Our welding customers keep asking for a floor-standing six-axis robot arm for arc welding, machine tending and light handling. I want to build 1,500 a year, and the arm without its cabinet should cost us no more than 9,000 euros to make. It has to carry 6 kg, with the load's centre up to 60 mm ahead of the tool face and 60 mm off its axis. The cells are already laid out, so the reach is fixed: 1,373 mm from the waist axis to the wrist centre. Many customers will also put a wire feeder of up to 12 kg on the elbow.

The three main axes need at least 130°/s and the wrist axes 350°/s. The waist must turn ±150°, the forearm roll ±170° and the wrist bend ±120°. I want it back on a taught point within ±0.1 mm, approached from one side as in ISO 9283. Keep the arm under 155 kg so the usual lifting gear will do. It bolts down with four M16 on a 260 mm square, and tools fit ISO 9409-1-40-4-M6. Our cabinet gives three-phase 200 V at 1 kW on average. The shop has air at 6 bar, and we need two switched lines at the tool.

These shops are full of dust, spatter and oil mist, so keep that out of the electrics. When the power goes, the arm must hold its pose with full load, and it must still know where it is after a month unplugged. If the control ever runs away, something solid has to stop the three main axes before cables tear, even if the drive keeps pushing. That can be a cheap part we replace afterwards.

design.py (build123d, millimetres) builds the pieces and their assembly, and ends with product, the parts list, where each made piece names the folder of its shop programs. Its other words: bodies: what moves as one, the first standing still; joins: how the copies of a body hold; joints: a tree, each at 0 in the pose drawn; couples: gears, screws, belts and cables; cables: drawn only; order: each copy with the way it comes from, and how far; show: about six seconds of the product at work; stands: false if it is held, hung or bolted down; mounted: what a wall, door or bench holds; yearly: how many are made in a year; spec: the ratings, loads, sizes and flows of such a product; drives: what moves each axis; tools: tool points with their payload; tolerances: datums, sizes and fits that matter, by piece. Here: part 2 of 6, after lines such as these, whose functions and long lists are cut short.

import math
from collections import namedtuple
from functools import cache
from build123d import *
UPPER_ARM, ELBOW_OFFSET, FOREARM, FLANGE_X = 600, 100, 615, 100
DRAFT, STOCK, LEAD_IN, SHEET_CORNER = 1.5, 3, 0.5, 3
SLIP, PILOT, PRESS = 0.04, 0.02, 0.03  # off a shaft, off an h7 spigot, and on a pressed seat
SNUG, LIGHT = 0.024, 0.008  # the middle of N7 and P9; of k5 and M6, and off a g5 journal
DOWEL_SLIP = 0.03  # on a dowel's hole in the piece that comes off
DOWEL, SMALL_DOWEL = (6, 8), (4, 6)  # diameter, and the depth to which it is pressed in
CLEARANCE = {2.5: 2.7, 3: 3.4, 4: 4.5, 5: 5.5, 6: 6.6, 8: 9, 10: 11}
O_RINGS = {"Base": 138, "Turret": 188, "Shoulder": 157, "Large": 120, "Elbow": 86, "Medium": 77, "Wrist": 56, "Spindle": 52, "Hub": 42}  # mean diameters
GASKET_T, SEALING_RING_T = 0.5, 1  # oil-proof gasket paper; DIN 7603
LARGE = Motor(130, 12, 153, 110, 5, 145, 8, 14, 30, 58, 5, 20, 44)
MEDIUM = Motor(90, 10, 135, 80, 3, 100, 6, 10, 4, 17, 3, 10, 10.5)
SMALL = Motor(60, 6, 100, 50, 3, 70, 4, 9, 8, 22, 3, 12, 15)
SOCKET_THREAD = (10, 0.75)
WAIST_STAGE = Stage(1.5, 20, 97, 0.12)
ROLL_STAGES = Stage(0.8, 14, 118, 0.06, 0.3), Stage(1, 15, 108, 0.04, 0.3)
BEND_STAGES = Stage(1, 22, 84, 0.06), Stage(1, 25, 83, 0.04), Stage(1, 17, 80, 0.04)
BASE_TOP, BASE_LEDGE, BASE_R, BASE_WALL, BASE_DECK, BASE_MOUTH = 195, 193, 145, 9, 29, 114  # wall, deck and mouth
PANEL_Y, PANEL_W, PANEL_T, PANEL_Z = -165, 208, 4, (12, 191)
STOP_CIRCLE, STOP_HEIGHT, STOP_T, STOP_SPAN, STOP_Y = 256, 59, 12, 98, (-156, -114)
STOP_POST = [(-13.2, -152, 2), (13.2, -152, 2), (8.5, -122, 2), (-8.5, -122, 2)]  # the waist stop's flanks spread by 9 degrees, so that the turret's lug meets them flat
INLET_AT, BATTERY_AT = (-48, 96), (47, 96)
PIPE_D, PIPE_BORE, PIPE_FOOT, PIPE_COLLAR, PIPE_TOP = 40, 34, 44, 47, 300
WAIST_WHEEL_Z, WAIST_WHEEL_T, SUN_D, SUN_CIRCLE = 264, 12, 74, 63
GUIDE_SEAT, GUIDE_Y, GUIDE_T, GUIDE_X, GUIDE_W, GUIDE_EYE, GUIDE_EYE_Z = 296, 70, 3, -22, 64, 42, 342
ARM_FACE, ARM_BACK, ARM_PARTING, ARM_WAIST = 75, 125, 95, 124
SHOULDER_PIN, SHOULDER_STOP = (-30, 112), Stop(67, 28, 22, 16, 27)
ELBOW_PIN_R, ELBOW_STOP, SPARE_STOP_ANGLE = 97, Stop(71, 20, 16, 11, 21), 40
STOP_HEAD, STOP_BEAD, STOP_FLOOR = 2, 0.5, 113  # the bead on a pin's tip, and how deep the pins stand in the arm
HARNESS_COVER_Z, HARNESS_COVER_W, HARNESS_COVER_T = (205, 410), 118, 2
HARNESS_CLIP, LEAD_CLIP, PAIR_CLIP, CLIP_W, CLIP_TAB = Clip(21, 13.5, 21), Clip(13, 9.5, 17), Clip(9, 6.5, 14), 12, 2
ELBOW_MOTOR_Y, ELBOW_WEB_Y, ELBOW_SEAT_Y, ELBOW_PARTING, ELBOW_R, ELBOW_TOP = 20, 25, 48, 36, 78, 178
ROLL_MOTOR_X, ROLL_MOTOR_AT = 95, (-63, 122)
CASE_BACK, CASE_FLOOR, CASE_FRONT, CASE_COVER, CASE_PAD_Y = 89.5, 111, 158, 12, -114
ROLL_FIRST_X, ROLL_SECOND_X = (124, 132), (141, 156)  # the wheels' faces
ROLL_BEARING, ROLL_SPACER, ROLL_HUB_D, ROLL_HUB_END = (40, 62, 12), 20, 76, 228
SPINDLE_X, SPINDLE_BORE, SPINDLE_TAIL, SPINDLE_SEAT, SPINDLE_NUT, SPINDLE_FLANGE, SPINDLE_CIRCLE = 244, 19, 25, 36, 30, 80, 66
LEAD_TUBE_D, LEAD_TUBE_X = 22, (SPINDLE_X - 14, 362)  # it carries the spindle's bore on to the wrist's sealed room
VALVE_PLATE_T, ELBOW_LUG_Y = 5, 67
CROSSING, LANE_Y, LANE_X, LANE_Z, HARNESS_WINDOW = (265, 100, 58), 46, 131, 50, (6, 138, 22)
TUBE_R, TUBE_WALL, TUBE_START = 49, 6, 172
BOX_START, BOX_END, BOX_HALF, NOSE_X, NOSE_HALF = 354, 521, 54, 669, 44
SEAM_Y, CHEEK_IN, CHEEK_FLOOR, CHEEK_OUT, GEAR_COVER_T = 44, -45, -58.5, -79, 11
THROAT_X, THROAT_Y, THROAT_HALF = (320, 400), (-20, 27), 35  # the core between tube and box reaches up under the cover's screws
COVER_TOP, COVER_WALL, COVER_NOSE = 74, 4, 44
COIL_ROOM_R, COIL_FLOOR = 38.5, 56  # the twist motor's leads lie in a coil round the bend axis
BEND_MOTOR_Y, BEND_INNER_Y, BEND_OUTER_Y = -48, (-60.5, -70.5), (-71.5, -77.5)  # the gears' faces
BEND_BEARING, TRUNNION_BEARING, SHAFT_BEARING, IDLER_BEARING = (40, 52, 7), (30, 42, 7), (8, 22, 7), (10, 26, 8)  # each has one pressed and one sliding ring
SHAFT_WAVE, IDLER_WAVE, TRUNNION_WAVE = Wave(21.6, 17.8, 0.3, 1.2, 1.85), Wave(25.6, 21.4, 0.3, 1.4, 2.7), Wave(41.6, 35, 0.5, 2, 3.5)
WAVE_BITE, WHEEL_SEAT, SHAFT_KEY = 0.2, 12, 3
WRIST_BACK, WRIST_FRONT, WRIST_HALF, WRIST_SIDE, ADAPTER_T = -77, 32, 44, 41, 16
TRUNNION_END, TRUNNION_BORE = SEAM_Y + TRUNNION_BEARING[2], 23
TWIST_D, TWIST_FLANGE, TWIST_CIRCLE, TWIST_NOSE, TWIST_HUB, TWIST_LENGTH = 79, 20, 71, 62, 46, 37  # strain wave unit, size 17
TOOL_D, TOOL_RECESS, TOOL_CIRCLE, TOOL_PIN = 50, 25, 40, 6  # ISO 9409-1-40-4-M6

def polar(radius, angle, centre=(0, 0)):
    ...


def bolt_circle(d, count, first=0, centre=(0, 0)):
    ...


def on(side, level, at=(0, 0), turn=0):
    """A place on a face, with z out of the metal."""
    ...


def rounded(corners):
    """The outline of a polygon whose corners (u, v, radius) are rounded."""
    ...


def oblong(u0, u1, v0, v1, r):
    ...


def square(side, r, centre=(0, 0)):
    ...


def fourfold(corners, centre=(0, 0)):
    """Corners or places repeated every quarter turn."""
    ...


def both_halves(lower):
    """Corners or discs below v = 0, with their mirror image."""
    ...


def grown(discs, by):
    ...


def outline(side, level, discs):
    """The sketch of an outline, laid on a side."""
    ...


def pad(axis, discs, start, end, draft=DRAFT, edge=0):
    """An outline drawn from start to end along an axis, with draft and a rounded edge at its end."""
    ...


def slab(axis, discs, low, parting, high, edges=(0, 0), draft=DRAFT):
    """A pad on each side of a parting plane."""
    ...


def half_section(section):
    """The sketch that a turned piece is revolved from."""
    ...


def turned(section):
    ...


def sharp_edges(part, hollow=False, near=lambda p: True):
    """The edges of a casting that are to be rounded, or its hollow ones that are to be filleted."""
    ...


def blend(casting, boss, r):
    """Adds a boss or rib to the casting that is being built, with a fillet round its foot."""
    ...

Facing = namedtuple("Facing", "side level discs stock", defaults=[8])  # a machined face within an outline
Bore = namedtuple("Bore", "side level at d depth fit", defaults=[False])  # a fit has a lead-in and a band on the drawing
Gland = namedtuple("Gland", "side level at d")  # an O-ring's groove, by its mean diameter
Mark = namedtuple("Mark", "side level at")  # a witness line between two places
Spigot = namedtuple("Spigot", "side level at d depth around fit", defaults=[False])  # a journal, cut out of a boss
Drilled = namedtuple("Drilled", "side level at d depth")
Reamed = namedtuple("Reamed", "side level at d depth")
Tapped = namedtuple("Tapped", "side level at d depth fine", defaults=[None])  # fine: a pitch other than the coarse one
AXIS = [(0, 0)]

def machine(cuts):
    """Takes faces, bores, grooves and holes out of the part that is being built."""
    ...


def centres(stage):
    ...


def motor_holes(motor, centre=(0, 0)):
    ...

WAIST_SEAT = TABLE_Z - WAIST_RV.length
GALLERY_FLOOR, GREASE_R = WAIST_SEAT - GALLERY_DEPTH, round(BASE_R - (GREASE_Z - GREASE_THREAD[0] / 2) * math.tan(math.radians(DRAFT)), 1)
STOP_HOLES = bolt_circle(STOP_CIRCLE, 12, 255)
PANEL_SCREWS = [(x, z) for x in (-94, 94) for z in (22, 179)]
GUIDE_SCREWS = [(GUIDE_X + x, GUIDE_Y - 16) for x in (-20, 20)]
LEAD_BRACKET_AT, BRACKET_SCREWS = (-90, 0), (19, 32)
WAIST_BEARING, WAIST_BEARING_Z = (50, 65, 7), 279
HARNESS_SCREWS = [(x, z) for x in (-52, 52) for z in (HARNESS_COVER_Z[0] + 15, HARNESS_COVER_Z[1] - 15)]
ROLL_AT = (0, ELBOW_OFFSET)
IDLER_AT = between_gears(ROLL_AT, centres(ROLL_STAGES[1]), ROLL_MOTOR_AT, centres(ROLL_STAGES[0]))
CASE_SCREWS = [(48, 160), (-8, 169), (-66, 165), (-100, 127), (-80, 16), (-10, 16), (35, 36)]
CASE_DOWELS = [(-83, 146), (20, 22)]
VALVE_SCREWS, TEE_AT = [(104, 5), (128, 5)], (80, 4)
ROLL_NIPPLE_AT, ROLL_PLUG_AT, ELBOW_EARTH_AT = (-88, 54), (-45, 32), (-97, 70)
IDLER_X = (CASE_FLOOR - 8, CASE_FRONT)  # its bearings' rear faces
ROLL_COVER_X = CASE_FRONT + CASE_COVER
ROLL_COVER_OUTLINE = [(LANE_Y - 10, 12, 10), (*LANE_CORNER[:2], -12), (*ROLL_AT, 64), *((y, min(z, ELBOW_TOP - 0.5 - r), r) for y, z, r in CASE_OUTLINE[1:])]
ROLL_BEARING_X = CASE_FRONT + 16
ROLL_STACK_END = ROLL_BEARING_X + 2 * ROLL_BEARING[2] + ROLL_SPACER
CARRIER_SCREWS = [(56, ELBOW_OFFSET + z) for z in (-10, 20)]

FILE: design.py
ROLL_COVER_CUTS = [  # the bearings' seats
    Facing("-X", CASE_FRONT, oblong(-180, 130, -60, 250, 10)),
    Bore("-X", CASE_FRONT, [ROLL_AT], ROLL_BEARING[1] + 2, ROLL_BEARING_X - CASE_FRONT - 1),
    Bore("-X", ROLL_BEARING_X - 1, [ROLL_AT], ROLL_BEARING[1] - SNUG, ROLL_BEARING[2] + 1, True),
    Bore("-X", ROLL_BEARING_X + ROLL_BEARING[2], [ROLL_AT], 56, ROLL_SPACER + 1),  # the lock nut draws both outer rings against this shoulder
    Bore("-X", CASE_FRONT, [IDLER_AT], IDLER_BEARING[1] - LIGHT, IDLER_BEARING[2], True),
    Bore("-X", CASE_FRONT + IDLER_BEARING[2], [IDLER_AT], 21, 1),
    Drilled("-X", CASE_FRONT, CASE_SCREWS, CLEARANCE[6], CASE_COVER + 1),
    Reamed("-X", CASE_FRONT, CASE_DOWELS, 6 + DOWEL_SLIP, CASE_COVER + 1),
    Tapped("-X", CASE_FRONT, [ROLL_PLUG_AT], 8, CASE_COVER + 3),
    Facing("+X", ROLL_HUB_END, [(*ROLL_AT, 100)]),
    Bore("+X", ROLL_HUB_END, [ROLL_AT], ROLL_BEARING[1] - SNUG, ROLL_HUB_END - ROLL_STACK_END + ROLL_BEARING[2], True),
    Tapped("+X", ROLL_COVER_X, CARRIER_SCREWS, 4, 7.1),
    Mark("+X", ROLL_COVER_X, [(y, ELBOW_OFFSET) for y in (-58, -76)]),
    Bore("+X", ROLL_COVER_X + 1, CASE_SCREWS, 12, 5),
    Bore("+X", ROLL_COVER_X + 1, [ROLL_PLUG_AT], 16, 2),
]


@cache
def roll_cover_casting():
    with BuildPart() as casting:
        add(pad("X", ROLL_COVER_OUTLINE, CASE_FRONT - STOCK, ROLL_COVER_X, edge=4))
        add(pad("X", [(*ROLL_AT, ROLL_HUB_D / 2 + 1)], ROLL_COVER_X - 1, ROLL_HUB_END + STOCK))
        fillet(sharp_edges(casting.part, True), 3)
        add(pad("X", [(*ROLL_AT, 27)], ROLL_HUB_END + STOCK + 1, CASE_FRONT - STOCK - 1, 2), mode=Mode.SUBTRACT)
    return casting.part


def make_roll_bearing_housing():
    with BuildPart() as housing:
        add(roll_cover_casting())
        machine(ROLL_COVER_CUTS)
    return housing.part


# ---------------------------------------------------------------- Forearm
BEND_AT = (FOREARM, 0)
SECOND_AT = (FOREARM - centres(BEND_STAGES[2]), 0)
FIRST_AT = (SECOND_AT[0] - centres(BEND_STAGES[1]), 0)
BEND_MOTOR_AT = (FIRST_AT[0] - centres(BEND_STAGES[0]), 0)
CHEEK_CORNERS = [(440, -BOX_HALF, 200), (605, -BOX_HALF, 100), (NOSE_X, -NOSE_HALF, 18)]
CHEEK_SCREWS = [(418, 0), *((x, side * z) for x, z in ((476, 46), (540, 47), (592, 47), (657, 33)) for side in (-1, 1))]
CHEEK_DOWELS, CHEEK_FACE = [(462, 43), (645, -40)], CHEEK_OUT + GASKET_T
CHEEK_PLUGS = [(440, 0), (FOREARM + 28, 0)]
GEAR_ROOM = both_halves([(*BEND_MOTOR_AT, 34), (476, -45, -9), (FIRST_AT[0], -0.1, 45.5), (540, -47, -8), (SECOND_AT[0], -0.1, 45), (592, -47, -8), (*BEND_AT, 44)])
COVER_SCREWS = [(x, side * z) for x, z in ((373, 40), (511, 45)) for side in (-1, 1)]
COVER_DOWELS = [(364, -29), (511, 26)]
MOTOR_WINDOW, COVER_WINDOW = (oblong(x, 502, -41, 41, 12) for x in (382, 394))
LEDGE_SEAT, FOREARM_CLIP_X, FOREARM_EARTH_AT = -15, 392, (404, 29)
LEDGE_SCREWS, SOCKET_PLATE_Y, SOCKET_PLATE_SCREWS = [(FOREARM_CLIP_X, LEAD_CLIP.reach), FOREARM_EARTH_AT], 37.5, [(374, -15), (374, 15)]
SHAFT_BEARING_Y = (CHEEK_FLOOR - 1, CHEEK_OUT)  # the faces toward the gears
BEND_BEARING_Y, BEND_SEAL = CHEEK_IN - 5, (45, 52, 4)
BEND_CAP_D, BEND_CAP_T, BEND_CAP_GAP, BEND_CAP_CIRCLE = 68, 3, 0.3, 62  # the gap leaves the cap on the bearing's outer ring
BEND_CAP_HOLES = bolt_circle(BEND_CAP_CIRCLE, 6, 30)
BEND_CAP_SCREWS = [(FOREARM + x, z) for x, z in BEND_CAP_HOLES]
FOREARM_CUTS = [  # the seats of motor, bearings and spindle
    Facing("-Y", CHEEK_FACE, oblong(330, 740, -120, 120, 10)),
    Bore("-Y", SHAFT_BEARING_Y[0] - STOCK, [FIRST_AT, SECOND_AT], 40, STOCK),
    Bore("-Y", SHAFT_BEARING_Y[0] - STOCK, [BEND_AT], 76, STOCK),
    Bore("-Y", SHAFT_BEARING_Y[0], [FIRST_AT, SECOND_AT], IDLER_BEARING[1] - LIGHT, IDLER_BEARING[2], True),
    Bore("-Y", SHAFT_BEARING_Y[0] + IDLER_BEARING[2], [FIRST_AT, SECOND_AT], 21, 0.5),
    Bore("-Y", SHAFT_BEARING_Y[0], [BEND_AT], 48.5, 4, True),  # bored with the shafts' seats; the other side is set up on it
    Bore("-Y", CHEEK_FLOOR - 2, [BEND_MOTOR_AT], SMALL.pilot, 17, True),
    Tapped("-Y", CHEEK_OUT, CHEEK_SCREWS, 4, 10),
    Reamed("-Y", CHEEK_OUT, CHEEK_DOWELS, 4, 6),
    Facing("+Y", SEAM_Y - GASKET_T, oblong(BOX_START, 590, -120, 120, 10), 9),
    Facing("+Y", BEND_MOTOR_Y - GASKET_T, square(70, 11, BEND_MOTOR_AT)),
    Tapped("+Y", BEND_MOTOR_Y, motor_holes(SMALL, BEND_MOTOR_AT), 4, 7.1),
    Tapped("+Y", SEAM_Y, COVER_SCREWS, 5, 11),
    Reamed("+Y", SEAM_Y, COVER_DOWELS, 4, 6),
    Facing("+Y", SOCKET_PLATE_Y, oblong(366, 396, -22, 22, 6), SEAM_Y - SOCKET_PLATE_Y),
    Tapped("+Y", SOCKET_PLATE_Y, SOCKET_PLATE_SCREWS, 4, 10),
    Bore("+Y", LEDGE_SEAT + STOCK, LEDGE_SCREWS, 16, STOCK),
    Bore("+Y", CHEEK_IN + 0.5, [BEND_AT], BEND_CAP_D, CHEEK_IN + 0.5 - BEND_BEARING_Y + BEND_CAP_GAP, True),
    Bore("+Y", BEND_BEARING_Y - BEND_CAP_GAP, [BEND_AT], BEND_BEARING[1], BEND_BEARING[2] - BEND_CAP_GAP, True),
    Tapped("+Y", BEND_BEARING_Y - BEND_CAP_GAP, BEND_CAP_SCREWS, 3, 5.5),
    Facing("-X", TUBE_START, [(0, 0, 110)]),
    Bore("-X", TUBE_START, AXIS, 86, SPINDLE_X - TUBE_START - 6),
    Bore("-X", SPINDLE_X - 6, AXIS, SPINDLE_FLANGE, 6, True),
    Mark("-X", TUBE_START, [(TUBE_WALL - TUBE_R + 1, 0), (-TUBE_R - 1, 0)]),
]
SPINDLE_SCREWS, SPINDLE_DOWEL = bolt_circle(SPINDLE_CIRCLE, 8), polar(SPINDLE_CIRCLE / 2, 22.5)
DEEP_THREADS = [Tapped("-X", SPINDLE_X, SPINDLE_SCREWS, 6, 13.5), Tapped("+Y", LEDGE_SEAT, LEDGE_SCREWS, 5, 9.3)]
SPINDLE_DOWEL_HOLE = Drilled("-X", SPINDLE_X, [SPINDLE_DOWEL], *DOWEL)  # reamed to its floor


def forearm_skin():
    plan = rounded([(255, 2, 2), (410, CHEEK_OUT - STOCK, 20), (690, CHEEK_OUT - STOCK, 2), (690, CHEEK_IN + 0.5, 2), (BOX_END + 1, CHEEK_IN + 0.5, 15),
                    (BOX_END - 1, SEAM_Y + STOCK, 6), (BOX_START + 2, SEAM_Y + STOCK, 6), (BOX_START + 1, 12, 14), (255, 10, 2)])
    flanks = rounded(both_halves([(272, -30, 8), (290, -47, 30), *CHEEK_CORNERS]))
    with BuildPart() as skin:
        add(slab("Y", flanks, -90, 0, 60, draft=1.05))
        add(pad("Z", plan, -60, 60, 0), mode=Mode.INTERSECT)
        fillet(sharp_edges(skin.part), 4)
        add(pad("X", [(0, 0, TUBE_R)], TUBE_START - STOCK, BOX_START + 12, 0))
        fillet(sharp_edges(skin.part, True, lambda p: p.Y < 0), 4)
        loft([outline("+X", BOX_START - 16, square(93, 46)), outline("+X", BOX_START + 4, oblong(-40, 52, -48, 48, 37))], ruled=True)  # the tube flares into the box
    return skin.part


def forearm_room():
    """The cored room: the tube, the wedge and the motor's box, open at the rear and at the window."""
    bore = 2 * (TUBE_R - TUBE_WALL)
    with BuildPart() as room:
        with Locations(on("+X", 0)):
            add(turned([(0, 130), (74, 130), (74, SPINDLE_X - STOCK, 3), (44, SPINDLE_X - STOCK), (44, SPINDLE_X + 21), (bore, SPINDLE_X + 21, 5), (bore, 325),
                (68, 348), (68, 420), (0, 420)]))
        add(pad("X", oblong(*THROAT_Y, -THROAT_HALF, THROAT_HALF, 8), *THROAT_X, 0))
        add(pad("Y", MOTOR_WINDOW, SEAM_Y + 40, BEND_MOTOR_Y + STOCK, 0, 4))
        add(slab("Z", rounded([(335, -10, 5), (335, -33, 8), (400, -69, 6), (410, -69, 3.5), (410, -10, 5)]), -36, 0, 36, (2, 2)))
        add(slab("Y", rounded([(372, 8, 4), (402, 8, 6), (414, 24, 6), (414, 50, 4), (372, 50, 4)]), LEDGE_SEAT - 15, LEDGE_SEAT - 9, LEDGE_SEAT - 2, (2, 2)), mode=Mode.SUBTRACT)
        for at in LEDGE_SCREWS:  # a ledge with bosses for the clip and the earth screw
            add(pad("Y", [(*at, 6.5)], LEDGE_SEAT - 3, LEDGE_SEAT + 2, 5), mode=Mode.SUBTRACT)
    return room.part


@cache
def forearm_casting():
    with BuildPart() as casting:
        add(forearm_skin())
        add(pad("Y", grown(GEAR_ROOM, 0.5), CHEEK_OUT - STOCK - 1, CHEEK_FLOOR, edge=2), mode=Mode.SUBTRACT)
        for at, r in ((FIRST_AT, 17), (SECOND_AT, 17), (BEND_AT, 35)):  # bosses round the bearings
            add(pad("Y", [(*at, r)], CHEEK_FLOOR + 1, CHEEK_FLOOR - STOCK, 5))
        add(forearm_room(), mode=Mode.SUBTRACT)
    return casting.part


def make_forearm():
    with BuildPart() as forearm:
        add(forearm_casting())
        machine([*FOREARM_CUTS, *DEEP_THREADS, SPINDLE_DOWEL_HOLE])
    return forearm.part


GEAR_COVER_Y, GEAR_COVER_SUNK = CHEEK_OUT - GEAR_COVER_T, 3.5
GEAR_COVER_OUTLINE = rounded(both_halves([(409, -50, 6), *((x - 1.5 * (x == NOSE_X), z + 1.5, r) for x, z, r in CHEEK_CORNERS)]))
GEAR_COVER_CUTS = [  # the inner face
    Facing("+Y", CHEEK_OUT, oblong(330, 740, -120, 120, 10)),
    Bore("+Y", CHEEK_OUT, [FIRST_AT, SECOND_AT], SHAFT_BEARING[1], SHAFT_BEARING[2] + SHAFT_WAVE.high, True),
    Drilled("+Y", CHEEK_OUT, CHEEK_SCREWS, CLEARANCE[4], GEAR_COVER_T + 1),
    Reamed("+Y", CHEEK_OUT, CHEEK_DOWELS, 4 + DOWEL_SLIP, 4.5),
    Tapped("+Y", CHEEK_OUT, CHEEK_PLUGS, 6, GEAR_COVER_T + 2),
    Bore("-Y", GEAR_COVER_Y - 1, CHEEK_SCREWS, 8, GEAR_COVER_SUNK + 1),
    Bore("-Y", GEAR_COVER_Y - 1, CHEEK_PLUGS, 12, 2),
]


@cache
def gear_cover_casting():
    return pad("Y", GEAR_COVER_OUTLINE, CHEEK_OUT + STOCK, GEAR_COVER_Y, edge=2)


def make_gear_cover():
    with BuildPart() as cover:
        add(gear_cover_casting())
        machine(GEAR_COVER_CUTS)
    return cover.part


COVER_SEAT_Y, TRUNNION_SEAT = SEAM_Y + 16, TRUNNION_BEARING[2] + TRUNNION_WAVE.high + TRUNNION_WAVE.t  # two nested washers press with 150 N
HOSE_CLIP_AT = (572, -23.5)
COVER_CLIP_X, COVER_CLIP_Y = 494.5, 58.5  # the far end of the coil is clipped under the roof
COVER_CLIP_SCREW = (COVER_CLIP_X, PAIR_CLIP.reach)
CABLE_COVER_CUTS = [  # the inner face
    Facing("-Y", SEAM_Y, oblong(290, 740, -120, 120, 10)),
    Bore("-Y", SEAM_Y, [BEND_AT], TRUNNION_BEARING[1], TRUNNION_SEAT, True),
    Bore("-Y", SEAM_Y + TRUNNION_SEAT, [BEND_AT], TRUNNION_WAVE.bore, 5),
    Drilled("-Y", SEAM_Y, COVER_SCREWS, CLEARANCE[5], 19),
    Reamed("-Y", SEAM_Y, COVER_DOWELS, 4 + DOWEL_SLIP, 4.5),
    Bore("-Y", COVER_CLIP_Y - STOCK, [COVER_CLIP_SCREW], 14, STOCK),
    Tapped("-Y", COVER_CLIP_Y, [COVER_CLIP_SCREW], 5, 9.3),
    Mark("-Y", SEAM_Y, [(FOREARM + COVER_NOSE + x, 0) for x in (-6, 1)]),  # the bend axis is at zero when it meets the wrist adapter's mark
    Bore("+Y", COVER_SEAT_Y + 3, COVER_SCREWS, 10, 3),
    Tapped("+Y", COVER_TOP, [(HOSE_CLIP_AT[0], HOSE_CLIP_AT[1] - LEAD_CLIP.reach)], 5, 9.3),
]


def cable_cover_skin():
    shape = rounded(both_halves([(BOX_START + 1, -46.5, 8), (440, 1 - BOX_HALF, 200), (535, 1 - BOX_HALF, 100)]))
    shape[2:4] = [(525, 21 - BOX_HALF, 20), (*BEND_AT, COVER_NOSE), (525, BOX_HALF - 21, 20)]
    crown = rounded([(340, 30, 1), (528, 30, 1), (548, 49, 6), (568, 49, 6), (582, 30, 1), (675, 30, 1), (675, 54, 1), (636, COVER_TOP, 12), (392, COVER_TOP, 12), (340, 60, 1)])
    with BuildPart() as skin:
        add(pad("Y", shape, SEAM_Y - STOCK, COVER_TOP + 2, 2))
        add(pad("Z", crown, -60, 60, 0), mode=Mode.INTERSECT)
        fillet([e for e in skin.edges() if e.bounding_box().min.Y > 56 and (e.bounding_box().size.X > 0.01 or e.center().X < 360)], 4)
        for x, z in COVER_SCREWS:  # scallops for the screws
            add(pad("Y", [(x, z, 8.5), (x, 1.5 * z, 10)], COVER_TOP + 1, COVER_SEAT_Y + 1, 5, 2), mode=Mode.SUBTRACT)
        fillet(sharp_edges(skin.part, near=lambda p: p.Y > 56), 1.5)
    return skin.part


def cable_cover_room():
    with BuildPart() as room:
        add(pad("Y", COVER_WINDOW, SEAM_Y - 30, COVER_TOP - COVER_WALL, 0, 4))
        add(slab("Y", [(485, -20, 10), (*BEND_AT, COIL_ROOM_R), (485, 20, 10)], COIL_FLOOR, COIL_FLOOR + 4, COVER_TOP - COVER_WALL, (3, 3)))
        add(pad("Y", [(*BEND_AT, 16)], SEAM_Y - 30, SEAM_Y + 16, 0))
        add(pad("Z", rounded([(675, 49.5, 1), (675, 80, 1), (616, 80, 1)]), -60, 60, 0), mode=Mode.SUBTRACT)  # the roof falls with the nose
        add(pad("Y", [(*COVER_CLIP_SCREW, 6.5)], COVER_TOP - COVER_WALL + 1, COVER_CLIP_Y - 2, 3), mode=Mode.SUBTRACT)
    return room.part


@cache
def cable_cover_casting():
    with BuildPart() as casting:
        add(cable_cover_skin())
        add(cable_cover_room(), mode=Mode.SUBTRACT)
    return casting.part


def make_cable_cover():
    with BuildPart() as cover:
        add(cable_cover_casting())
        machine(CABLE_COVER_CUTS)
    return cover.part


# ---------------------------------------------------------------- Wrist
BEND_GEAR_SCREWS, BEND_DOWEL, BEND_SPIGOT, TRACK_BORE, TRACK_LENGTH = bolt_circle(28, 6), polar(14, 90), 14, 38, 8
ADAPTER_SCREWS = [(y, z) for y in (-33.5, 33.5) for z in (-36, 36)]
ADAPTER_DOWELS, ADAPTER_EDGES = [(12, 38.5), (12, -38.5)], [("+Z", WRIST_HALF), ("-Z", -WRIST_HALF)]
TWIST_PORTS, TOOL_AIR_SEATS = ([(*edge, (WRIST_FRONT + ADAPTER_T / 2, y)) for edge in ADAPTER_EDGES] for y in (0, -22))  # grease in and out, and the two air outlets
WRIST_FACE, WRIST_ROOM = WRIST_FRONT - GASKET_T, oblong(-35, 35, -33, 33, 11)
LEAD_GROOVE = oblong(18, 37, -16, 16, 8)  # the motor's outlet and leads slide along it to the trunnion's bore
WRIST_CUTS = [  # the trunnions
    Facing("+X", WRIST_FACE, square(220, 10)),
    Facing("+X", 0, LEAD_GROOVE, WRIST_FACE),
    Tapped("+X", WRIST_FRONT, ADAPTER_SCREWS, 5, 11),
    Reamed("+X", WRIST_FRONT, ADAPTER_DOWELS, 4, 6),
    Facing("-Y", BEND_BEARING_Y, [(0, 0, 60)]),
    Spigot("-Y", BEND_BEARING_Y, AXIS, TRACK_BORE + PRESS, TRACK_LENGTH, 54, True),
    Reamed("-Y", BEND_BEARING_Y, [BEND_DOWEL], *SMALL_DOWEL),
    Bore("-Y", BEND_BEARING_Y, AXIS, BEND_SPIGOT, 4, True),
    Tapped("-Y", BEND_BEARING_Y, BEND_GEAR_SCREWS, 5, 11.3),
    Facing("+Y", TRUNNION_END, [(0, 0, 60)]),
    Spigot("+Y", TRUNNION_END, AXIS, TRUNNION_BEARING[0] + LIGHT, TRUNNION_BEARING[2], 46, True),
    Spigot("+Y", SEAM_Y, AXIS, 34.5, 1.5, 46),
    Bore("+Y", TRUNNION_END, AXIS, TRUNNION_BORE, 20),
]


def wrist_skin():
    with BuildPart() as skin:
        add(slab("Y", oblong(WRIST_BACK, 60, -WRIST_HALF, WRIST_HALF, 8), -WRIST_SIDE, 0, WRIST_SIDE, (5, 5), 1.1))
        add(slab("Y", oblong(-100, WRIST_FACE + STOCK, -60, 60, 5), -50, 0, 50, draft=1.1), mode=Mode.INTERSECT)
        add(pad("Y", [(0, 0, 22.5)], 1 - WRIST_SIDE, BEND_BEARING_Y - 2.5, 3))
        add(pad("Y", [(0, 0, 19.5)], WRIST_SIDE - 1, SEAM_Y + TRUNNION_BEARING[2] + 2.5, 3))
        fillet(sharp_edges(skin.part, True), 1)
    return skin.part


def wrist_room():
    return pad("X", WRIST_ROOM, WRIST_FRONT + 70, WRIST_BACK + 5, 0, 4)


@cache
def wrist_casting():
    with BuildPart() as casting:
        add(wrist_skin())
        add(wrist_room(), mode=Mode.SUBTRACT)
    return casting.part


def make_wrist_body():
    with BuildPart() as wrist:
        add(wrist_casting())
        machine(WRIST_CUTS)
    return wrist.part


# ---------------------------------------------------------------- Gears, shafts and other turned pieces
# Each lies along z, at the heights that it has in its link. Teeth, keyways and key seats face +x.
# All but the two stop pins and the tool flange are inside the links
Teeth = namedtuple("Teeth", "module count shift thinned start end")
Keyway = namedtuple("Keyway", "width reach start end")
KeySeat = namedtuple("KeySeat", "width floor start end")
Round = namedtuple("Round", "section teeth keyway key_seat cuts ground", defaults=[None, None, None, (), ()])  # ground: diameters that fit
SEAL_CONE = {25: 22.5, 40: 36.8, 45: 41.6}  # a shaft, and the small end of its lead-in


def pinion_teeth(stage, start, end):
    return Teeth(stage.module, stage.pinion, stage.shift, stage.backlash / 2, start, end)


def wheel_teeth(stage, start, end):
    return Teeth(stage.module, stage.wheel, -stage.shift, stage.backlash / 2, start, end)


def tip_d(teeth):
    return teeth.module * (teeth.count + 2 + 2 * teeth.shift)


def rim(teeth):
    return [(tip_d(teeth), teeth.start), (tip_d(teeth), teeth.end)]


def keyway(d, width, start, end):  # DIN 6885 in a hub
    return Keyway(width + SNUG, d / 2 + {3: 1.4, 5: 2.3, 10: 3.3}[width], start, end)


def key_seat(d, width, middle, length):  # DIN 6885 in a shaft
    return KeySeat(width - SNUG, d / 2 - {3: 1.8, 5: 3, 10: 5}[width], middle - length / 2, middle + length / 2)


def tooth_gaps(teeth):
    """The sketch of all that the hob takes away: involute flanks at 20 degrees."""
    pressure = math.radians(20)
    pitch_r, tip_r = teeth.module * teeth.count / 2, tip_d(teeth) / 2 + 0.05
    base_r, root_r = pitch_r * math.cos(pressure), tip_d(teeth) / 2 - 2.25 * teeth.module
    thickness = teeth.module * (math.pi / 2 + 2 * teeth.shift * math.tan(pressure)) - teeth.thinned

    def half_angle(r):
        roll = math.acos(min(base_r / r, 1))
        return math.degrees(thickness / 2 / pitch_r + math.tan(pressure) - pressure - math.tan(roll) + roll)

    foot_r, step = max(base_r, root_r), 360 / teeth.count
    radii = (foot_r, (foot_r + tip_r) / 2, tip_r)
    edges = []
    for k in range(teeth.count):
        rising, falling = ([polar(r, k * step + side * half_angle(r)) for r in radii] for side in (-1, 1))
        roots = [polar(root_r, k * step + turn) for turn in (-half_angle(foot_r), half_angle(foot_r), step - half_angle(foot_r))]
        edges += [Edge.make_three_point_arc(*rising), Edge.make_line(rising[2], falling[2]), Edge.make_three_point_arc(*falling), Edge.make_line(*roots[1:])]
        if foot_r > root_r:
            edges += [Edge.make_line(roots[0], rising[0]), Edge.make_line(falling[0], roots[1])]
    with BuildSketch(Plane.XY.offset(teeth.start)) as gaps:
        Circle(tip_r + 1)
        add(Face(Wire(edges)), mode=Mode.SUBTRACT)
    return gaps.sketch


def key_slot(seat):
    return outline("+X", seat.floor, [(0, z, seat.width / 2) for z in (seat.start + seat.width / 2, seat.end - seat.width / 2)])


def round_piece(piece):
    with BuildPart() as part:
        revolve(half_section(piece.section), Axis.Z)
        machine(piece.cuts)
        if piece.keyway:
            with Locations((0, 0, piece.keyway.start)):
                Box(piece.keyway.reach, piece.keyway.width, piece.keyway.end - piece.keyway.start, align=(Align.MIN, Align.CENTER, Align.MIN), mode=Mode.SUBTRACT)
        if piece.key_seat:
            extrude(key_slot(piece.key_seat), 10, dir=(1, 0, 0), mode=Mode.SUBTRACT)
        if piece.teeth:
            extrude(tooth_gaps(piece.teeth), piece.teeth.end - piece.teeth.start, dir=(0, 0, 1), mode=Mode.SUBTRACT)
    return part.part


def keyed_wheel(teeth, bore, key):
    return Round([(bore, teeth.start, 0.3), *rim(teeth), (bore, teeth.end, 0.3)], teeth, keyway(bore, key, teeth.start, teeth.end), ground=[bore])


def motor_pinion(stage, motor, hub, face):
    """z runs along the motor's shaft from its flange."""
    end = motor.reach + 0.5
    teeth = pinion_teeth(stage, end - face, end)
    section = [(motor.shaft, motor.shoulder, 0.3), (hub, motor.shoulder, 0.5), (hub, teeth.start), *rim(teeth), (motor.shaft, end, 0.3)]
    return Round(section, teeth, keyway(motor.shaft, motor.key, motor.shoulder, end), ground=[motor.shaft])


def sleeve(bore, d, length, edge=0.3):
    return [(bore, 0, edge), (d, 0, edge), (d, length, edge), (bore, length, edge)]


def stop_pin(stop):
    """z runs out from the pin's seat. A screw from behind draws it onto the floor of its bore, and the buffer snaps over the low bead on its tip.

    The buffer alone holds the drive's peak torque. In a crash at full speed the neck bends before a casting breaks, and the pin is renewed."""
    foot, top, shank, bead = stop.seat - STOP_FLOOR, stop.height - STOP_HEAD, stop.shank - SLIP, stop.neck + 2 * STOP_BEAD
    section = [(0, foot), (shank, foot, 0.8), (shank, (bead - shank) / 2), (bead, 0), (stop.neck, 0), (stop.neck, top), (bead, top), (bead, stop.height, 1), (0, stop.height)]
    return Round(section, cuts=[Tapped("-Z", foot, AXIS, 6, 10)])


def seal_lead_in(d, end, way):
    """DIN 3760: the cone on the end of a shaft that is pushed through a lip; way is +1 or -1, toward the end."""
    return [(d, round(end - way * 1.1 * (d - SEAL_CONE[d]), 1)), (SEAL_CONE[d], end)][::way]


WAIST_PINION = motor_pinion(WAIST_STAGE, LARGE, 25, 14)
WAIST_TEETH = wheel_teeth(WAIST_STAGE, WAIST_WHEEL_Z, WAIST_WHEEL_Z + WAIST_WHEEL_T)
SUN_TOP, SUN_SCREWS, SUN_BORE = WAIST_WHEEL_Z + 2, bolt_circle(SUN_CIRCLE, 6), PIPE_D + 2
WAIST_WHEEL = Round(
    [(SUN_BORE, SUN_TOP), (SUN_D, SUN_TOP), (SUN_D, WAIST_WHEEL_Z, 0.5), *rim(WAIST_TEETH), (54, WAIST_TEETH.end), (54, WAIST_BEARING_Z), (WAIST_BEARING[0] + LIGHT, WAIST_BEARING_Z),
     (WAIST_BEARING[0] + LIGHT, WAIST_BEARING_Z + WAIST_BEARING[2], 0.5), (SUN_BORE, WAIST_BEARING_Z + WAIST_BEARING[2], 0.5)],
    WAIST_TEETH,
    cuts=[Drilled("+Z", WAIST_TEETH.end, SUN_SCREWS, CLEARANCE[4], 11), Bore("+Z", WAIST_TEETH.end, SUN_SCREWS, 8, 4.5)],
    ground=[WAIST_BEARING[0] + LIGHT, SUN_D],
)
CABLE_PIPE = Round([(PIPE_BORE, BASE_TOP - BASE_DECK, 1), (PIPE_FOOT + 2 * PRESS, BASE_TOP - BASE_DECK, 1), (PIPE_FOOT + 2 * PRESS, GALLERY_FLOOR), (PIPE_COLLAR, GALLERY_FLOOR),
    (PIPE_COLLAR, WAIST_SEAT + 4, 0.5), (PIPE_D, WAIST_SEAT + 4), *seal_lead_in(PIPE_D, PIPE_TOP, 1), (PIPE_BORE, PIPE_TOP, 0.6)], ground=[PIPE_D, SEAL_CONE[PIPE_D]])
SHOULDER_STOP_PIN, ELBOW_STOP_PIN = stop_pin(SHOULDER_STOP), stop_pin(ELBOW_STOP)

ROLL_PINION_TEETH = pinion_teeth(ROLL_STAGES[0], ROLL_FIRST_X[0] - ROLL_MOTOR_X, ROLL_FIRST_X[1] + 0.5 - ROLL_MOTOR_X)
ROLL_PINION_HUB, ROLL_PINION_NECK = 19, 9.6
ROLL_PINION = Round(
    [(0, MEDIUM.reach + 0.5), (MEDIUM.shaft, MEDIUM.reach + 0.5), (MEDIUM.shaft, MEDIUM.shoulder, 0.3), (ROLL_PINION_HUB, MEDIUM.shoulder, 0.5),
        (ROLL_PINION_HUB, MEDIUM.reach + 3.5, 2),
     (ROLL_PINION_NECK, MEDIUM.reach + 3.5), (ROLL_PINION_NECK, ROLL_PINION_TEETH.start), *rim(ROLL_PINION_TEETH), (0, ROLL_PINION_TEETH.end)],
    ROLL_PINION_TEETH,
    key_seat=KeySeat(MEDIUM.key + SNUG, 4, 0, MEDIUM.reach - 1),
    cuts=[Tapped("-X", -ROLL_PINION_HUB / 2, [(0, MEDIUM.key_at)], 4, 6.5)],
    ground=[MEDIUM.shaft],
)
IDLER_WHEEL = keyed_wheel(wheel_teeth(ROLL_STAGES[0], *ROLL_FIRST_X), WHEEL_SEAT, SHAFT_KEY)
IDLER_TEETH = pinion_teeth(ROLL_STAGES[1], ROLL_SECOND_X[0] - 1, ROLL_SECOND_X[1] + 1)
TIGHT_SEAT, SHAFT_KEY_LENGTH = WHEEL_SEAT + PRESS, 6  # the press fit carries the torque, and the small key backs it
TIGHT_JOURNAL, SLIDING_JOURNAL = IDLER_BEARING[0] + LIGHT, IDLER_BEARING[0] - LIGHT


def journal(bore, start, width, shoulder):
    """A shaft's end, from the axis out to the shoulder behind its bearing; a negative width runs downward."""
    return [(0, start), (bore, start, 0.4), (bore, start + width), (shoulder, start + width)]


IDLER_SHAFT = Round(
    [*journal(TIGHT_JOURNAL, IDLER_X[0], IDLER_BEARING[2], 11.8), (11.8, ROLL_FIRST_X[0] - 0.5), (TIGHT_SEAT, ROLL_FIRST_X[0]), (TIGHT_SEAT, ROLL_FIRST_X[1]),
     (13, ROLL_FIRST_X[1]), (13, IDLER_TEETH.start), *rim(IDLER_TEETH), (13, IDLER_TEETH.end), *journal(SLIDING_JOURNAL, IDLER_X[1] + IDLER_BEARING[2], -IDLER_BEARING[2], 13)[::-1]],
    IDLER_TEETH,
    key_seat=key_seat(WHEEL_SEAT, SHAFT_KEY, sum(ROLL_FIRST_X) / 2, SHAFT_KEY_LENGTH),
    ground=[TIGHT_JOURNAL, SLIDING_JOURNAL, TIGHT_SEAT],
)

ROLL_TEETH, SPINDLE_KEY = wheel_teeth(ROLL_STAGES[1], *ROLL_SECOND_X), (10, 28, 8)  # the wheel is pressed on as well, so that it has no play
ROLL_WHEEL = Round(
    [(SPINDLE_SEAT, ROLL_TEETH.start, 0.5), *rim(ROLL_TEETH), (56, ROLL_TEETH.end), (56, ROLL_BEARING_X - 1), (47, ROLL_BEARING_X - 1), (47, ROLL_BEARING_X),
     (SPINDLE_SEAT, ROLL_BEARING_X, 0.5)],
    ROLL_TEETH,
    keyway(SPINDLE_SEAT, SPINDLE_KEY[0], ROLL_TEETH.start, ROLL_BEARING_X),
    ground=[SPINDLE_SEAT],
)
SPINDLE_SEAL, SPINDLE_FLANGE_T, SPINDLE_END = (45, 62, 8), 8, 98
LEAD_TUBE_SEAT = LEAD_TUBE_D + 0.15  # retaining compound holds and seals the tube
SPINDLE_THREAD = (SPINDLE_NUT, 1.5, ROLL_TEETH.start - 8, ROLL_TEETH.start)  # diameter, pitch, from, to
ROLL_SPINDLE = Round(
    [(SPINDLE_BORE, SPINDLE_END, 1), *seal_lead_in(SPINDLE_TAIL, SPINDLE_END, -1), (SPINDLE_TAIL, SPINDLE_THREAD[2]), (SPINDLE_NUT, SPINDLE_THREAD[2], 1),
     (SPINDLE_NUT, SPINDLE_THREAD[3]), (SPINDLE_NUT - 2.4, SPINDLE_THREAD[3]), (SPINDLE_NUT - 2.4, SPINDLE_THREAD[3] + 3), (SPINDLE_SEAT + PRESS, SPINDLE_THREAD[3] + 3, 0.5),
     (SPINDLE_SEAT + PRESS, ROLL_BEARING_X + 1), (ROLL_BEARING[0] + LIGHT, ROLL_BEARING_X + 1, 0.5), (ROLL_BEARING[0] + LIGHT, ROLL_STACK_END), (SPINDLE_SEAL[0], ROLL_STACK_END, 0.5),
     (SPINDLE_SEAL[0], SPINDLE_X - SPINDLE_FLANGE_T - 2), (SPINDLE_SEAL[0] + 4, SPINDLE_X - SPINDLE_FLANGE_T), (SPINDLE_FLANGE - PILOT, SPINDLE_X - SPINDLE_FLANGE_T, 0.5),
     (SPINDLE_FLANGE - PILOT, SPINDLE_X, 0.5), (LEAD_TUBE_SEAT, SPINDLE_X, 1), (LEAD_TUBE_SEAT, LEAD_TUBE_X[0]), (SPINDLE_BORE, LEAD_TUBE_X[0])],
    key_seat=key_seat(SPINDLE_SEAT, SPINDLE_KEY[0], ROLL_BEARING_X - 0.5 - SPINDLE_KEY[1] / 2, SPINDLE_KEY[1]),
    cuts=[Drilled("+Z", SPINDLE_X, SPINDLE_SCREWS, CLEARANCE[6], SPINDLE_FLANGE_T + 1), Reamed("+Z", SPINDLE_X, [SPINDLE_DOWEL], DOWEL[0] + DOWEL_SLIP, SPINDLE_FLANGE_T + 1),
          Gland("+Z", SPINDLE_X, AXIS, O_RINGS["Spindle"])],
    ground=[SEAL_CONE[SPINDLE_TAIL], SPINDLE_TAIL, SPINDLE_SEAT + PRESS, ROLL_BEARING[0] + LIGHT, SPINDLE_SEAL[0]],
)
INNER_SPACER = Round(sleeve(ROLL_BEARING[0] + 0.2, 46, ROLL_SPACER))  # ground to the length of its housing's shoulder, which gives the matched bearings their preload

# The bend gears' z runs from the forearm's middle into the cheek.
INNER_PLANE, OUTER_PLANE = [-y for y in BEND_INNER_Y], [-y for y in BEND_OUTER_Y]
INNER_JOURNAL = journal(SLIDING_JOURNAL, -SHAFT_BEARING_Y[0] - IDLER_BEARING[2], IDLER_BEARING[2], 11.8)
OUTER_JOURNAL = journal(SHAFT_BEARING[0] + LIGHT, SHAFT_BEARING[2] - SHAFT_BEARING_Y[1], -SHAFT_BEARING[2], 11)[::-1]
BEND_PINION = motor_pinion(BEND_STAGES[0], SMALL, 17, 10.5)
FIRST_WHEEL = keyed_wheel(wheel_teeth(BEND_STAGES[0], *INNER_PLANE), WHEEL_SEAT, SHAFT_KEY)
FIRST_TEETH = pinion_teeth(BEND_STAGES[1], OUTER_PLANE[0] - 0.5, OUTER_PLANE[1] + 0.5)
FIRST_SHAFT = Round(
    [*INNER_JOURNAL, (11.8, INNER_PLANE[0] - 0.5), (TIGHT_SEAT, INNER_PLANE[0]), (TIGHT_SEAT, INNER_PLANE[1]), (18, INNER_PLANE[1]), (18, FIRST_TEETH.start), *rim(FIRST_TEETH),
        (11, FIRST_TEETH.end), *OUTER_JOURNAL],
    FIRST_TEETH,
    key_seat=key_seat(WHEEL_SEAT, SHAFT_KEY, sum(INNER_PLANE) / 2, SHAFT_KEY_LENGTH),
    ground=[SLIDING_JOURNAL, SHAFT_BEARING[0] + LIGHT, TIGHT_SEAT],
)
SECOND_WHEEL = keyed_wheel(wheel_teeth(BEND_STAGES[1], *OUTER_PLANE), WHEEL_SEAT, SHAFT_KEY)
SECOND_TEETH = pinion_teeth(BEND_STAGES[2], INNER_PLANE[0] - 0.5, INNER_PLANE[1] + 0.5)
SECOND_SHAFT = Round(
    [*INNER_JOURNAL, (11.8, SECOND_TEETH.start), *rim(SECOND_TEETH), (14, SECOND_TEETH.end), (14, OUTER_PLANE[0]), (TIGHT_SEAT, OUTER_PLANE[0]),
        (TIGHT_SEAT, OUTER_PLANE[1] + 0.5), (11, OUTER_PLANE[1] + 1), *OUTER_JOURNAL],
    SECOND_TEETH,
    key_seat=key_seat(WHEEL_SEAT, SHAFT_KEY, OUTER_PLANE[0] + 5, 9.5),
    ground=[SLIDING_JOURNAL, SHAFT_BEARING[0] + LIGHT, TIGHT_SEAT],
)
BEND_TEETH = wheel_teeth(BEND_STAGES[2], *INNER_PLANE)
BEND_GEAR_SUNK = 5.5
BEND_WHEEL = Round(
    [(0, -BEND_BEARING_Y - 3), (BEND_SPIGOT - LIGHT, -BEND_BEARING_Y - 3, 0.5), (BEND_SPIGOT - LIGHT, -BEND_BEARING_Y), (BEND_BEARING[0] + LIGHT, -BEND_BEARING_Y, 0.5),
        (BEND_BEARING[0] + LIGHT, BEND_BEARING[2] - BEND_BEARING_Y),
     (44, BEND_BEARING[2] - BEND_BEARING_Y), (44, BEND_TEETH.start), *rim(BEND_TEETH), (0, BEND_TEETH.end)],
    BEND_TEETH,
    cuts=[Drilled("+Z", BEND_TEETH.end, BEND_GEAR_SCREWS, CLEARANCE[5], 21.5), Bore("+Z", BEND_TEETH.end, BEND_GEAR_SCREWS, 10, BEND_GEAR_SUNK),
          Reamed("-Z", -BEND_BEARING_Y, [BEND_DOWEL], SMALL_DOWEL[0] + 2 * DOWEL_SLIP, 4.5)],
    ground=[BEND_BEARING[0] + LIGHT, BEND_SPIGOT - LIGHT],
)
TRACK_END = -BEND_BEARING_Y
TRACK_START, BEND_SEAL_Z = TRACK_END - TRACK_LENGTH, TRACK_END - BEND_CAP_T - BEND_SEAL[2] - 0.3
SEAL_TRACK = Round([(TRACK_BORE, TRACK_START, 0.5), (BEND_SEAL[0], TRACK_START, 0.3), *seal_lead_in(BEND_SEAL[0], TRACK_END, 1), (TRACK_BORE, TRACK_END, 0.3)],
    ground=[TRACK_BORE, BEND_SEAL[0], SEAL_CONE[BEND_SEAL[0]]])
BEND_CAP = Round(  # it clamps the bearing's outer ring, carries the seal, and is bedded in liquid gasket
    [(BEND_SEAL[1], BEND_SEAL_Z, 0.4), (56, BEND_SEAL_Z, 0.3), (56, TRACK_END - BEND_CAP_T), (BEND_CAP_D - SLIP, TRACK_END - BEND_CAP_T, 0.3), (BEND_CAP_D - SLIP, TRACK_END, 0.4),
     (48.5, TRACK_END, 0.3), (48.5, BEND_SEAL_Z + BEND_SEAL[2]), (BEND_SEAL[1], BEND_SEAL_Z + BEND_SEAL[2])],
    cuts=[Drilled("+Z", TRACK_END, BEND_CAP_HOLES, CLEARANCE[3], BEND_CAP_T + 0.5)],
)

TWIST_X = WRIST_FRONT + ADAPTER_T
TOOL_SEAT, TOOL_SPIGOT, TOOL_SUNK, TOOL_DOWEL = TWIST_X + TWIST_LENGTH, 16, 6, polar(13, 45)
TOOL_SCREWS = [polar(18.5, middle + spread) for middle in (135, 225, 315) for spread in (-15, 15)]
TOOL_FLANGE = Round(
    [(TOOL_SPIGOT, TOOL_SEAT, 0.5), (TOOL_D - 0.02, TOOL_SEAT, 0.5), (TOOL_D - 0.02, FLANGE_X, 0.5), (TOOL_RECESS, FLANGE_X, 0.5), (TOOL_RECESS, FLANGE_X - 6),
        (TOOL_SPIGOT, FLANGE_X - 6)],
    cuts=[
        Drilled("+Z", FLANGE_X, TOOL_SCREWS, CLEARANCE[4], 16),
        Bore("+Z", FLANGE_X, TOOL_SCREWS, 8, TOOL_SUNK),
        Tapped("+Z", FLANGE_X, bolt_circle(TOOL_CIRCLE, 4), 6, 10),
        Reamed("+Z", FLANGE_X, [polar(TOOL_CIRCLE / 2, 45)], TOOL_PIN, 8),
        Reamed("-Z", TOOL_SEAT, [TOOL_DOWEL], SMALL_DOWEL[0] + DOWEL_SLIP, 4.5),
        Mark("-Z", TOOL_SEAT, [(TOOL_D / 2 - 4, 0), (TOOL_D / 2 + 1, 0)]),
    ],
)


def make_waist_pinion():
    return round_piece(WAIST_PINION)


def make_waist_wheel():
    return round_piece(WAIST_WHEEL)


def make_cable_pipe():
    return round_piece(CABLE_PIPE)


def make_shoulder_stop_pin():
    return round_piece(SHOULDER_STOP_PIN)


def make_elbow_stop_pin():
    return round_piece(ELBOW_STOP_PIN)


def make_roll_pinion():
    return round_piece(ROLL_PINION)


def make_idler_wheel():
    return round_piece(IDLER_WHEEL)


def make_idler_shaft():
    return round_piece(IDLER_SHAFT)


def make_roll_wheel():
    return round_piece(ROLL_WHEEL)


def make_roll_spindle():
    return round_piece(ROLL_SPINDLE)


def make_lead_tube():
    return ring(SPINDLE_BORE, LEAD_TUBE_D, LEAD_TUBE_X[1] - LEAD_TUBE_X[0])


def make_inner_spacer():
    return round_piece(INNER_SPACER)


def make_seal_track():
    return round_piece(SEAL_TRACK)


def make_bend_bearing_cap():
    return round_piece(BEND_CAP)


def make_bend_pinion():
    return round_piece(BEND_PINION)


def make_first_wheel():
    return round_piece(FIRST_WHEEL)


def make_first_shaft():
    return round_piece(FIRST_SHAFT)


def make_second_wheel():
    return round_piece(SECOND_WHEEL)


def make_second_shaft():
    return round_piece(SECOND_SHAFT)


def make_bend_wheel():
    return round_piece(BEND_WHEEL)


def make_tool_flange():
    return round_piece(TOOL_FLANGE)


# ---------------------------------------------------------------- Plates and sheet metal
TWIST_SCREWS, TWIST_DOWEL = bolt_circle(TWIST_CIRCLE, 8, 22.5), polar(TWIST_CIRCLE / 2, 180)
ADAPTER_OUTLINE, ADAPTER_SUNK = oblong(-WRIST_SIDE, WRIST_SIDE, -WRIST_HALF, WRIST_HALF, 6), 6
ADAPTER_CUTS = [  # the seats of motor and reducer
    Bore("-X", WRIST_FRONT, AXIS, SMALL.pilot, ADAPTER_T + 0.5, True),
    Drilled("-X", WRIST_FRONT, ADAPTER_SCREWS, CLEARANCE[5], ADAPTER_T + 0.5),
    Tapped("-X", WRIST_FRONT, motor_holes(SMALL), 4, 8),
    Reamed("-X", WRIST_FRONT, ADAPTER_DOWELS, 4 + DOWEL_SLIP, 4.5),
    Bore("+X", TWIST_X, ADAPTER_SCREWS, 10, ADAPTER_SUNK),
    Gland("+X", TWIST_X, AXIS, O_RINGS["Wrist"]),
    Gland("-X", WRIST_FRONT, AXIS, O_RINGS["Wrist"]),  # the motor lies metal to metal, and earths the wrist
    Reamed("+X", TWIST_X, [TWIST_DOWEL], *SMALL_DOWEL),
    Mark("+X", TWIST_X, [(WRIST_SIDE - 4, 0), (WRIST_SIDE + 1, 0)]),
    Tapped("+X", TWIST_X, TWIST_SCREWS, 4, 11),
    *(Tapped(side, z, [at], 5, 6) for side, z, at in TOOL_AIR_SEATS),
    *(cut for side, z, at in TWIST_PORTS for cut in (Tapped(side, z, [at], 6, 9), Drilled(side, z, [at], 5, 21))),
]


def make_wrist_adapter():
    with BuildPart() as adapter:
        extrude(outline("+X", WRIST_FRONT, ADAPTER_OUTLINE), ADAPTER_T, dir=(1, 0, 0))
        machine(ADAPTER_CUTS)
    return adapter.part


PANEL_FACE = PANEL_Y - PANEL_T
AIR_INLET_AT, UNION_THREAD, FUSE_AT = (60, 36.5), (14, 1), (65, 141)
DISTRIBUTOR_AT, DISTRIBUTOR_EARS = (INLET_AT[0], 55), [(-30.5, 0), (30.5, 0)]
DISTRIBUTOR_SCREWS = [(DISTRIBUTOR_AT[0] + x, DISTRIBUTOR_AT[1]) for x, _ in DISTRIBUTOR_EARS]
INLET_SCREWS, HOLDER_SCREWS = fourfold([(39, 39)], INLET_AT), [(BATTERY_AT[0] + x, BATTERY_AT[1] + z) for x in (-28, 28) for z in (-42, 42)]
PANEL_OUTLINE = oblong(-PANEL_W / 2, PANEL_W / 2, *PANEL_Z, 4)
PANEL_OPENINGS = [square(62, 3, INLET_AT), oblong(BATTERY_AT[0] - 37.5, BATTERY_AT[0] + 37.5, BATTERY_AT[1] - 37, BATTERY_AT[1] + 37, 2),
    [(*AIR_INLET_AT, UNION_THREAD[0] / 2 + 0.25)], *([(*at, CLEARANCE[8] / 2)] for at in PANEL_SCREWS)]
PANEL_CUTS = [Tapped("-Y", PANEL_FACE, INLET_SCREWS + HOLDER_SCREWS, 4, PANEL_T + 2), Tapped("-Y", PANEL_FACE, [FUSE_AT, *DISTRIBUTOR_SCREWS], 3, PANEL_T + 2)]
LUG_TURN, LUG_SEAT = 205, PANEL_FACE + 0.2
EARTH_PATCH = Facing("-Y", LUG_SEAT, [(*PANEL_SCREWS[-1], 8), (*polar(14, LUG_TURN, PANEL_SCREWS[-1]), 8)], 0.2)  # bare metal under the earth lug


def make_connector_plate():
    with BuildPart() as plate:
        extrude(outline("-Y", PANEL_Y, PANEL_OUTLINE), PANEL_T, dir=(0, -1, 0))
        extrude([outline("-Y", PANEL_Y, opening) for opening in PANEL_OPENINGS], PANEL_T, dir=(0, -1, 0), mode=Mode.SUBTRACT)
        machine([*PANEL_CUTS, EARTH_PATCH])
    return plate.part


HARNESS_COVER_OUTLINE = oblong(-HARNESS_COVER_W / 2, HARNESS_COVER_W / 2, *HARNESS_COVER_Z, 5)
HARNESS_COVER_OPENINGS = [[(*at, CLEARANCE[5] / 2)] for at in HARNESS_SCREWS]


def make_harness_cover():
    with BuildPart() as cover:
        extrude(outline("+Y", ARM_BACK, HARNESS_COVER_OUTLINE), HARNESS_COVER_T, dir=(0, 1, 0))
        extrude([outline("+Y", ARM_BACK, opening) for opening in HARNESS_COVER_OPENINGS], HARNESS_COVER_T, dir=(0, 1, 0), mode=Mode.SUBTRACT)
    return cover.part


VALVE_AT, VALVE_TOP = (198, 5), ELBOW_TOP + VALVE_PLATE_T
VALVE_FIXINGS = [(VALVE_AT[0] + x, VALVE_AT[1] + 6) for x in (-20, 20)]
VALVE_PLATE_OUTLINE = oblong(94, 272, -17, 27, 4)
VALVE_PLATE_OPENINGS = [[(*at, CLEARANCE[6] / 2)] for at in VALVE_SCREWS]
VALVE_PLATE_CUTS = [Tapped("+Z", VALVE_TOP, VALVE_FIXINGS, 4, VALVE_PLATE_T + 2)]


def make_valve_plate():
    with BuildPart() as plate:
        extrude(outline("+Z", ELBOW_TOP, VALVE_PLATE_OUTLINE), VALVE_PLATE_T, dir=(0, 0, 1))
        extrude([outline("+Z", ELBOW_TOP, opening) for opening in VALVE_PLATE_OPENINGS], VALVE_PLATE_T, dir=(0, 0, 1), mode=Mode.SUBTRACT)
        machine(VALVE_PLATE_CUTS)
    return plate.part


def make_waist_stop():
    """A solid block, milled from bar. It holds the drive's peak torque; in a crash at full speed its post bends, and it is renewed."""
    with BuildPart() as stop:
        add(pad("Z", oblong(-STOP_SPAN / 2, STOP_SPAN / 2, *STOP_Y, SHEET_CORNER), 0, STOP_T, 0))
        blend(stop, pad("Z", rounded(STOP_POST), STOP_T - 1, STOP_HEIGHT, 0, 1), 3)
        machine([Bore("+Z", STOP_T, STOP_HOLES[:2], CLEARANCE[10], STOP_T)])
    return stop.part


GUIDE_TOP, GUIDE_TOE = GUIDE_EYE_Z + GUIDE_EYE / 2 + 10, GUIDE_Y - 27


def make_harness_guide():
    with BuildPart() as guide:
        with BuildSketch(Plane.YZ.offset(GUIDE_X)) as section:
            back, floor = GUIDE_Y + GUIDE_T, GUIDE_SEAT + GUIDE_T
            Polygon((GUIDE_TOE, GUIDE_SEAT), (back, GUIDE_SEAT), (back, GUIDE_TOP), (GUIDE_Y, GUIDE_TOP), (GUIDE_Y, floor), (GUIDE_TOE, floor), align=None)
            fillet(section.vertices().sort_by_distance((back, GUIDE_SEAT))[0], 2 * GUIDE_T)
            fillet(section.vertices().sort_by_distance((GUIDE_Y, floor))[0], GUIDE_T)
        extrude(amount=GUIDE_W / 2, both=True)
        fillet([edge for edge in guide.edges() if math.isclose(edge.length, GUIDE_T)], SHEET_CORNER)
        with Locations(on("-Y", GUIDE_Y, (GUIDE_X, GUIDE_EYE_Z))):
            Hole(GUIDE_EYE / 2, GUIDE_T)
        with Locations(*[on("+Z", floor, at) for at in GUIDE_SCREWS]):
            Hole(CLEARANCE[5] / 2, GUIDE_T)
    return guide.part


# An angle's foot lies on z = 0 and runs to -y; its leg rises with its back on y = 0. The leg's corners run from right to left, and holes are (u, v, diameter).
Angle = namedtuple("Angle", "t foot leg foot_holes leg_holes clip_screw", defaults=[(), None])
CARRIER_T, CARRIER_Y, OUTLET_SPREAD, OUTLET_HEIGHT, LEAD_CLIP_Z = 4, (51, 70), 17, 22, 52
CARRIER_Z = CROSSING[2] + HARNESS_CLIP.r
CARRIER_REACH, CARRIER_END = CROSSING[0] - ROLL_COVER_X, CROSSING[1] + 9
HARNESS_CARRIER = Angle(
    CARRIER_T, CARRIER_SCREWS[1][1] + 8 - CARRIER_Z,
    [(-CARRIER_Y[0], CARRIER_REACH + 30, 20), (-CARRIER_END, CARRIER_REACH + 30, 3), (-CARRIER_END, CARRIER_REACH - 8, 3), (-CARRIER_Y[1], CARRIER_REACH - 8, 6)],
    [(-y, CARRIER_Z - z, CLEARANCE[4]) for y, z in CARRIER_SCREWS], clip_screw=(-CROSSING[1], CARRIER_REACH + HARNESS_CLIP.reach))
OUTLET_BRACKET = Angle(3, 30, [(32, 38, 5), (-32, 38, 5)], [(x, -22, CLEARANCE[5]) for x in (-18, 12)],
    [(OUTLET_SPREAD, OUTLET_HEIGHT, SOCKET_THREAD[0] + 0.3), (-OUTLET_SPREAD, OUTLET_HEIGHT, UNION_THREAD[0] + 0.5)])
LEAD_BRACKET = Angle(4, 39, [(15, 140, 8), (-15, 140, 8)], [(0, -y, CLEARANCE[5]) for y in BRACKET_SCREWS], clip_screw=(0, LEAD_CLIP_Z + LEAD_CLIP.reach))


def clip_threads(angle):
    return [Tapped("+Y", 0, [angle.clip_screw], 5, angle.t + 2)] if angle.clip_screw else []


def angle_bracket(angle):
    t, right, left = angle.t, angle.leg[0][0], angle.leg[-1][0]
    with BuildPart() as bracket:
        extrude(outline("-Y", 0, rounded([(left, 0, 1), (right, 0, 1), *angle.leg])), t, dir=(0, -1, 0))
        extrude(outline("+Z", 0, oblong(left, right, -angle.foot, 0, SHEET_CORNER)), t, dir=(0, 0, 1))
        heel = Plane.YZ.offset(left) * Pos(-2 * t, 2 * t)
        with BuildSketch(heel):
            Rectangle(2 * t, 2 * t, align=(Align.MIN, Align.MAX))
        extrude(amount=right - left, mode=Mode.SUBTRACT)
        with BuildSketch(heel):  # the bend
            Circle(2 * t)
            Circle(t, mode=Mode.SUBTRACT)
            Rectangle(2 * t, 2 * t, align=(Align.MIN, Align.MAX), mode=Mode.INTERSECT)
        extrude(amount=right - left)
        machine([*(Bore("+Z", t, [at], d, t) for *at, d in angle.foot_holes), *(Bore("+Y", 0, [at], d, t) for *at, d in angle.leg_holes), *clip_threads(angle)])
    return bracket.part


def make_harness_carrier():
    return angle_bracket(HARNESS_CARRIER)


def make_outlet_bracket():
    return angle_bracket(OUTLET_BRACKET)


def make_lead_bracket():
    return angle_bracket(LEAD_BRACKET)


SOCKET_PLATE_T, SOCKET_X, SOCKET_Z = 2, 417, (9, 27)
WRIST_SOCKETS_AT = [(SOCKET_X, side * z) for z in SOCKET_Z for side in (1, -1)]  # power and encoder of the bend, then of the twist
SOCKET_SLOT = both_halves([(11, -3, 1), (4.2, -3, 0.5), (4.2, -6.6, 0.3), (-4.2, -6.6, 0.3)])  # a finished lead goes in from the edge, and its socket snaps down
SOCKET_PLATE_OUTLINE = rounded(both_halves([(368, -20, 5), (407, -20, 3), (407, -37.5, 3), (SOCKET_X + SOCKET_SLOT[0][0], -37.5, 3),
                                            *((SOCKET_X + x, across - z, r) for z in SOCKET_Z[::-1] for x, across, r in SOCKET_SLOT)]))
SOCKET_PLATE_OPENINGS = [[(*at, CLEARANCE[4] / 2)] for at in SOCKET_PLATE_SCREWS]


def make_socket_plate():
    with BuildPart() as plate:
        extrude(outline("+Y", SOCKET_PLATE_Y, SOCKET_PLATE_OUTLINE), SOCKET_PLATE_T, dir=(0, 1, 0))
        extrude([outline("+Y", SOCKET_PLATE_Y, opening) for opening in SOCKET_PLATE_OPENINGS], SOCKET_PLATE_T, dir=(0, 1, 0), mode=Mode.SUBTRACT)
    return plate.part
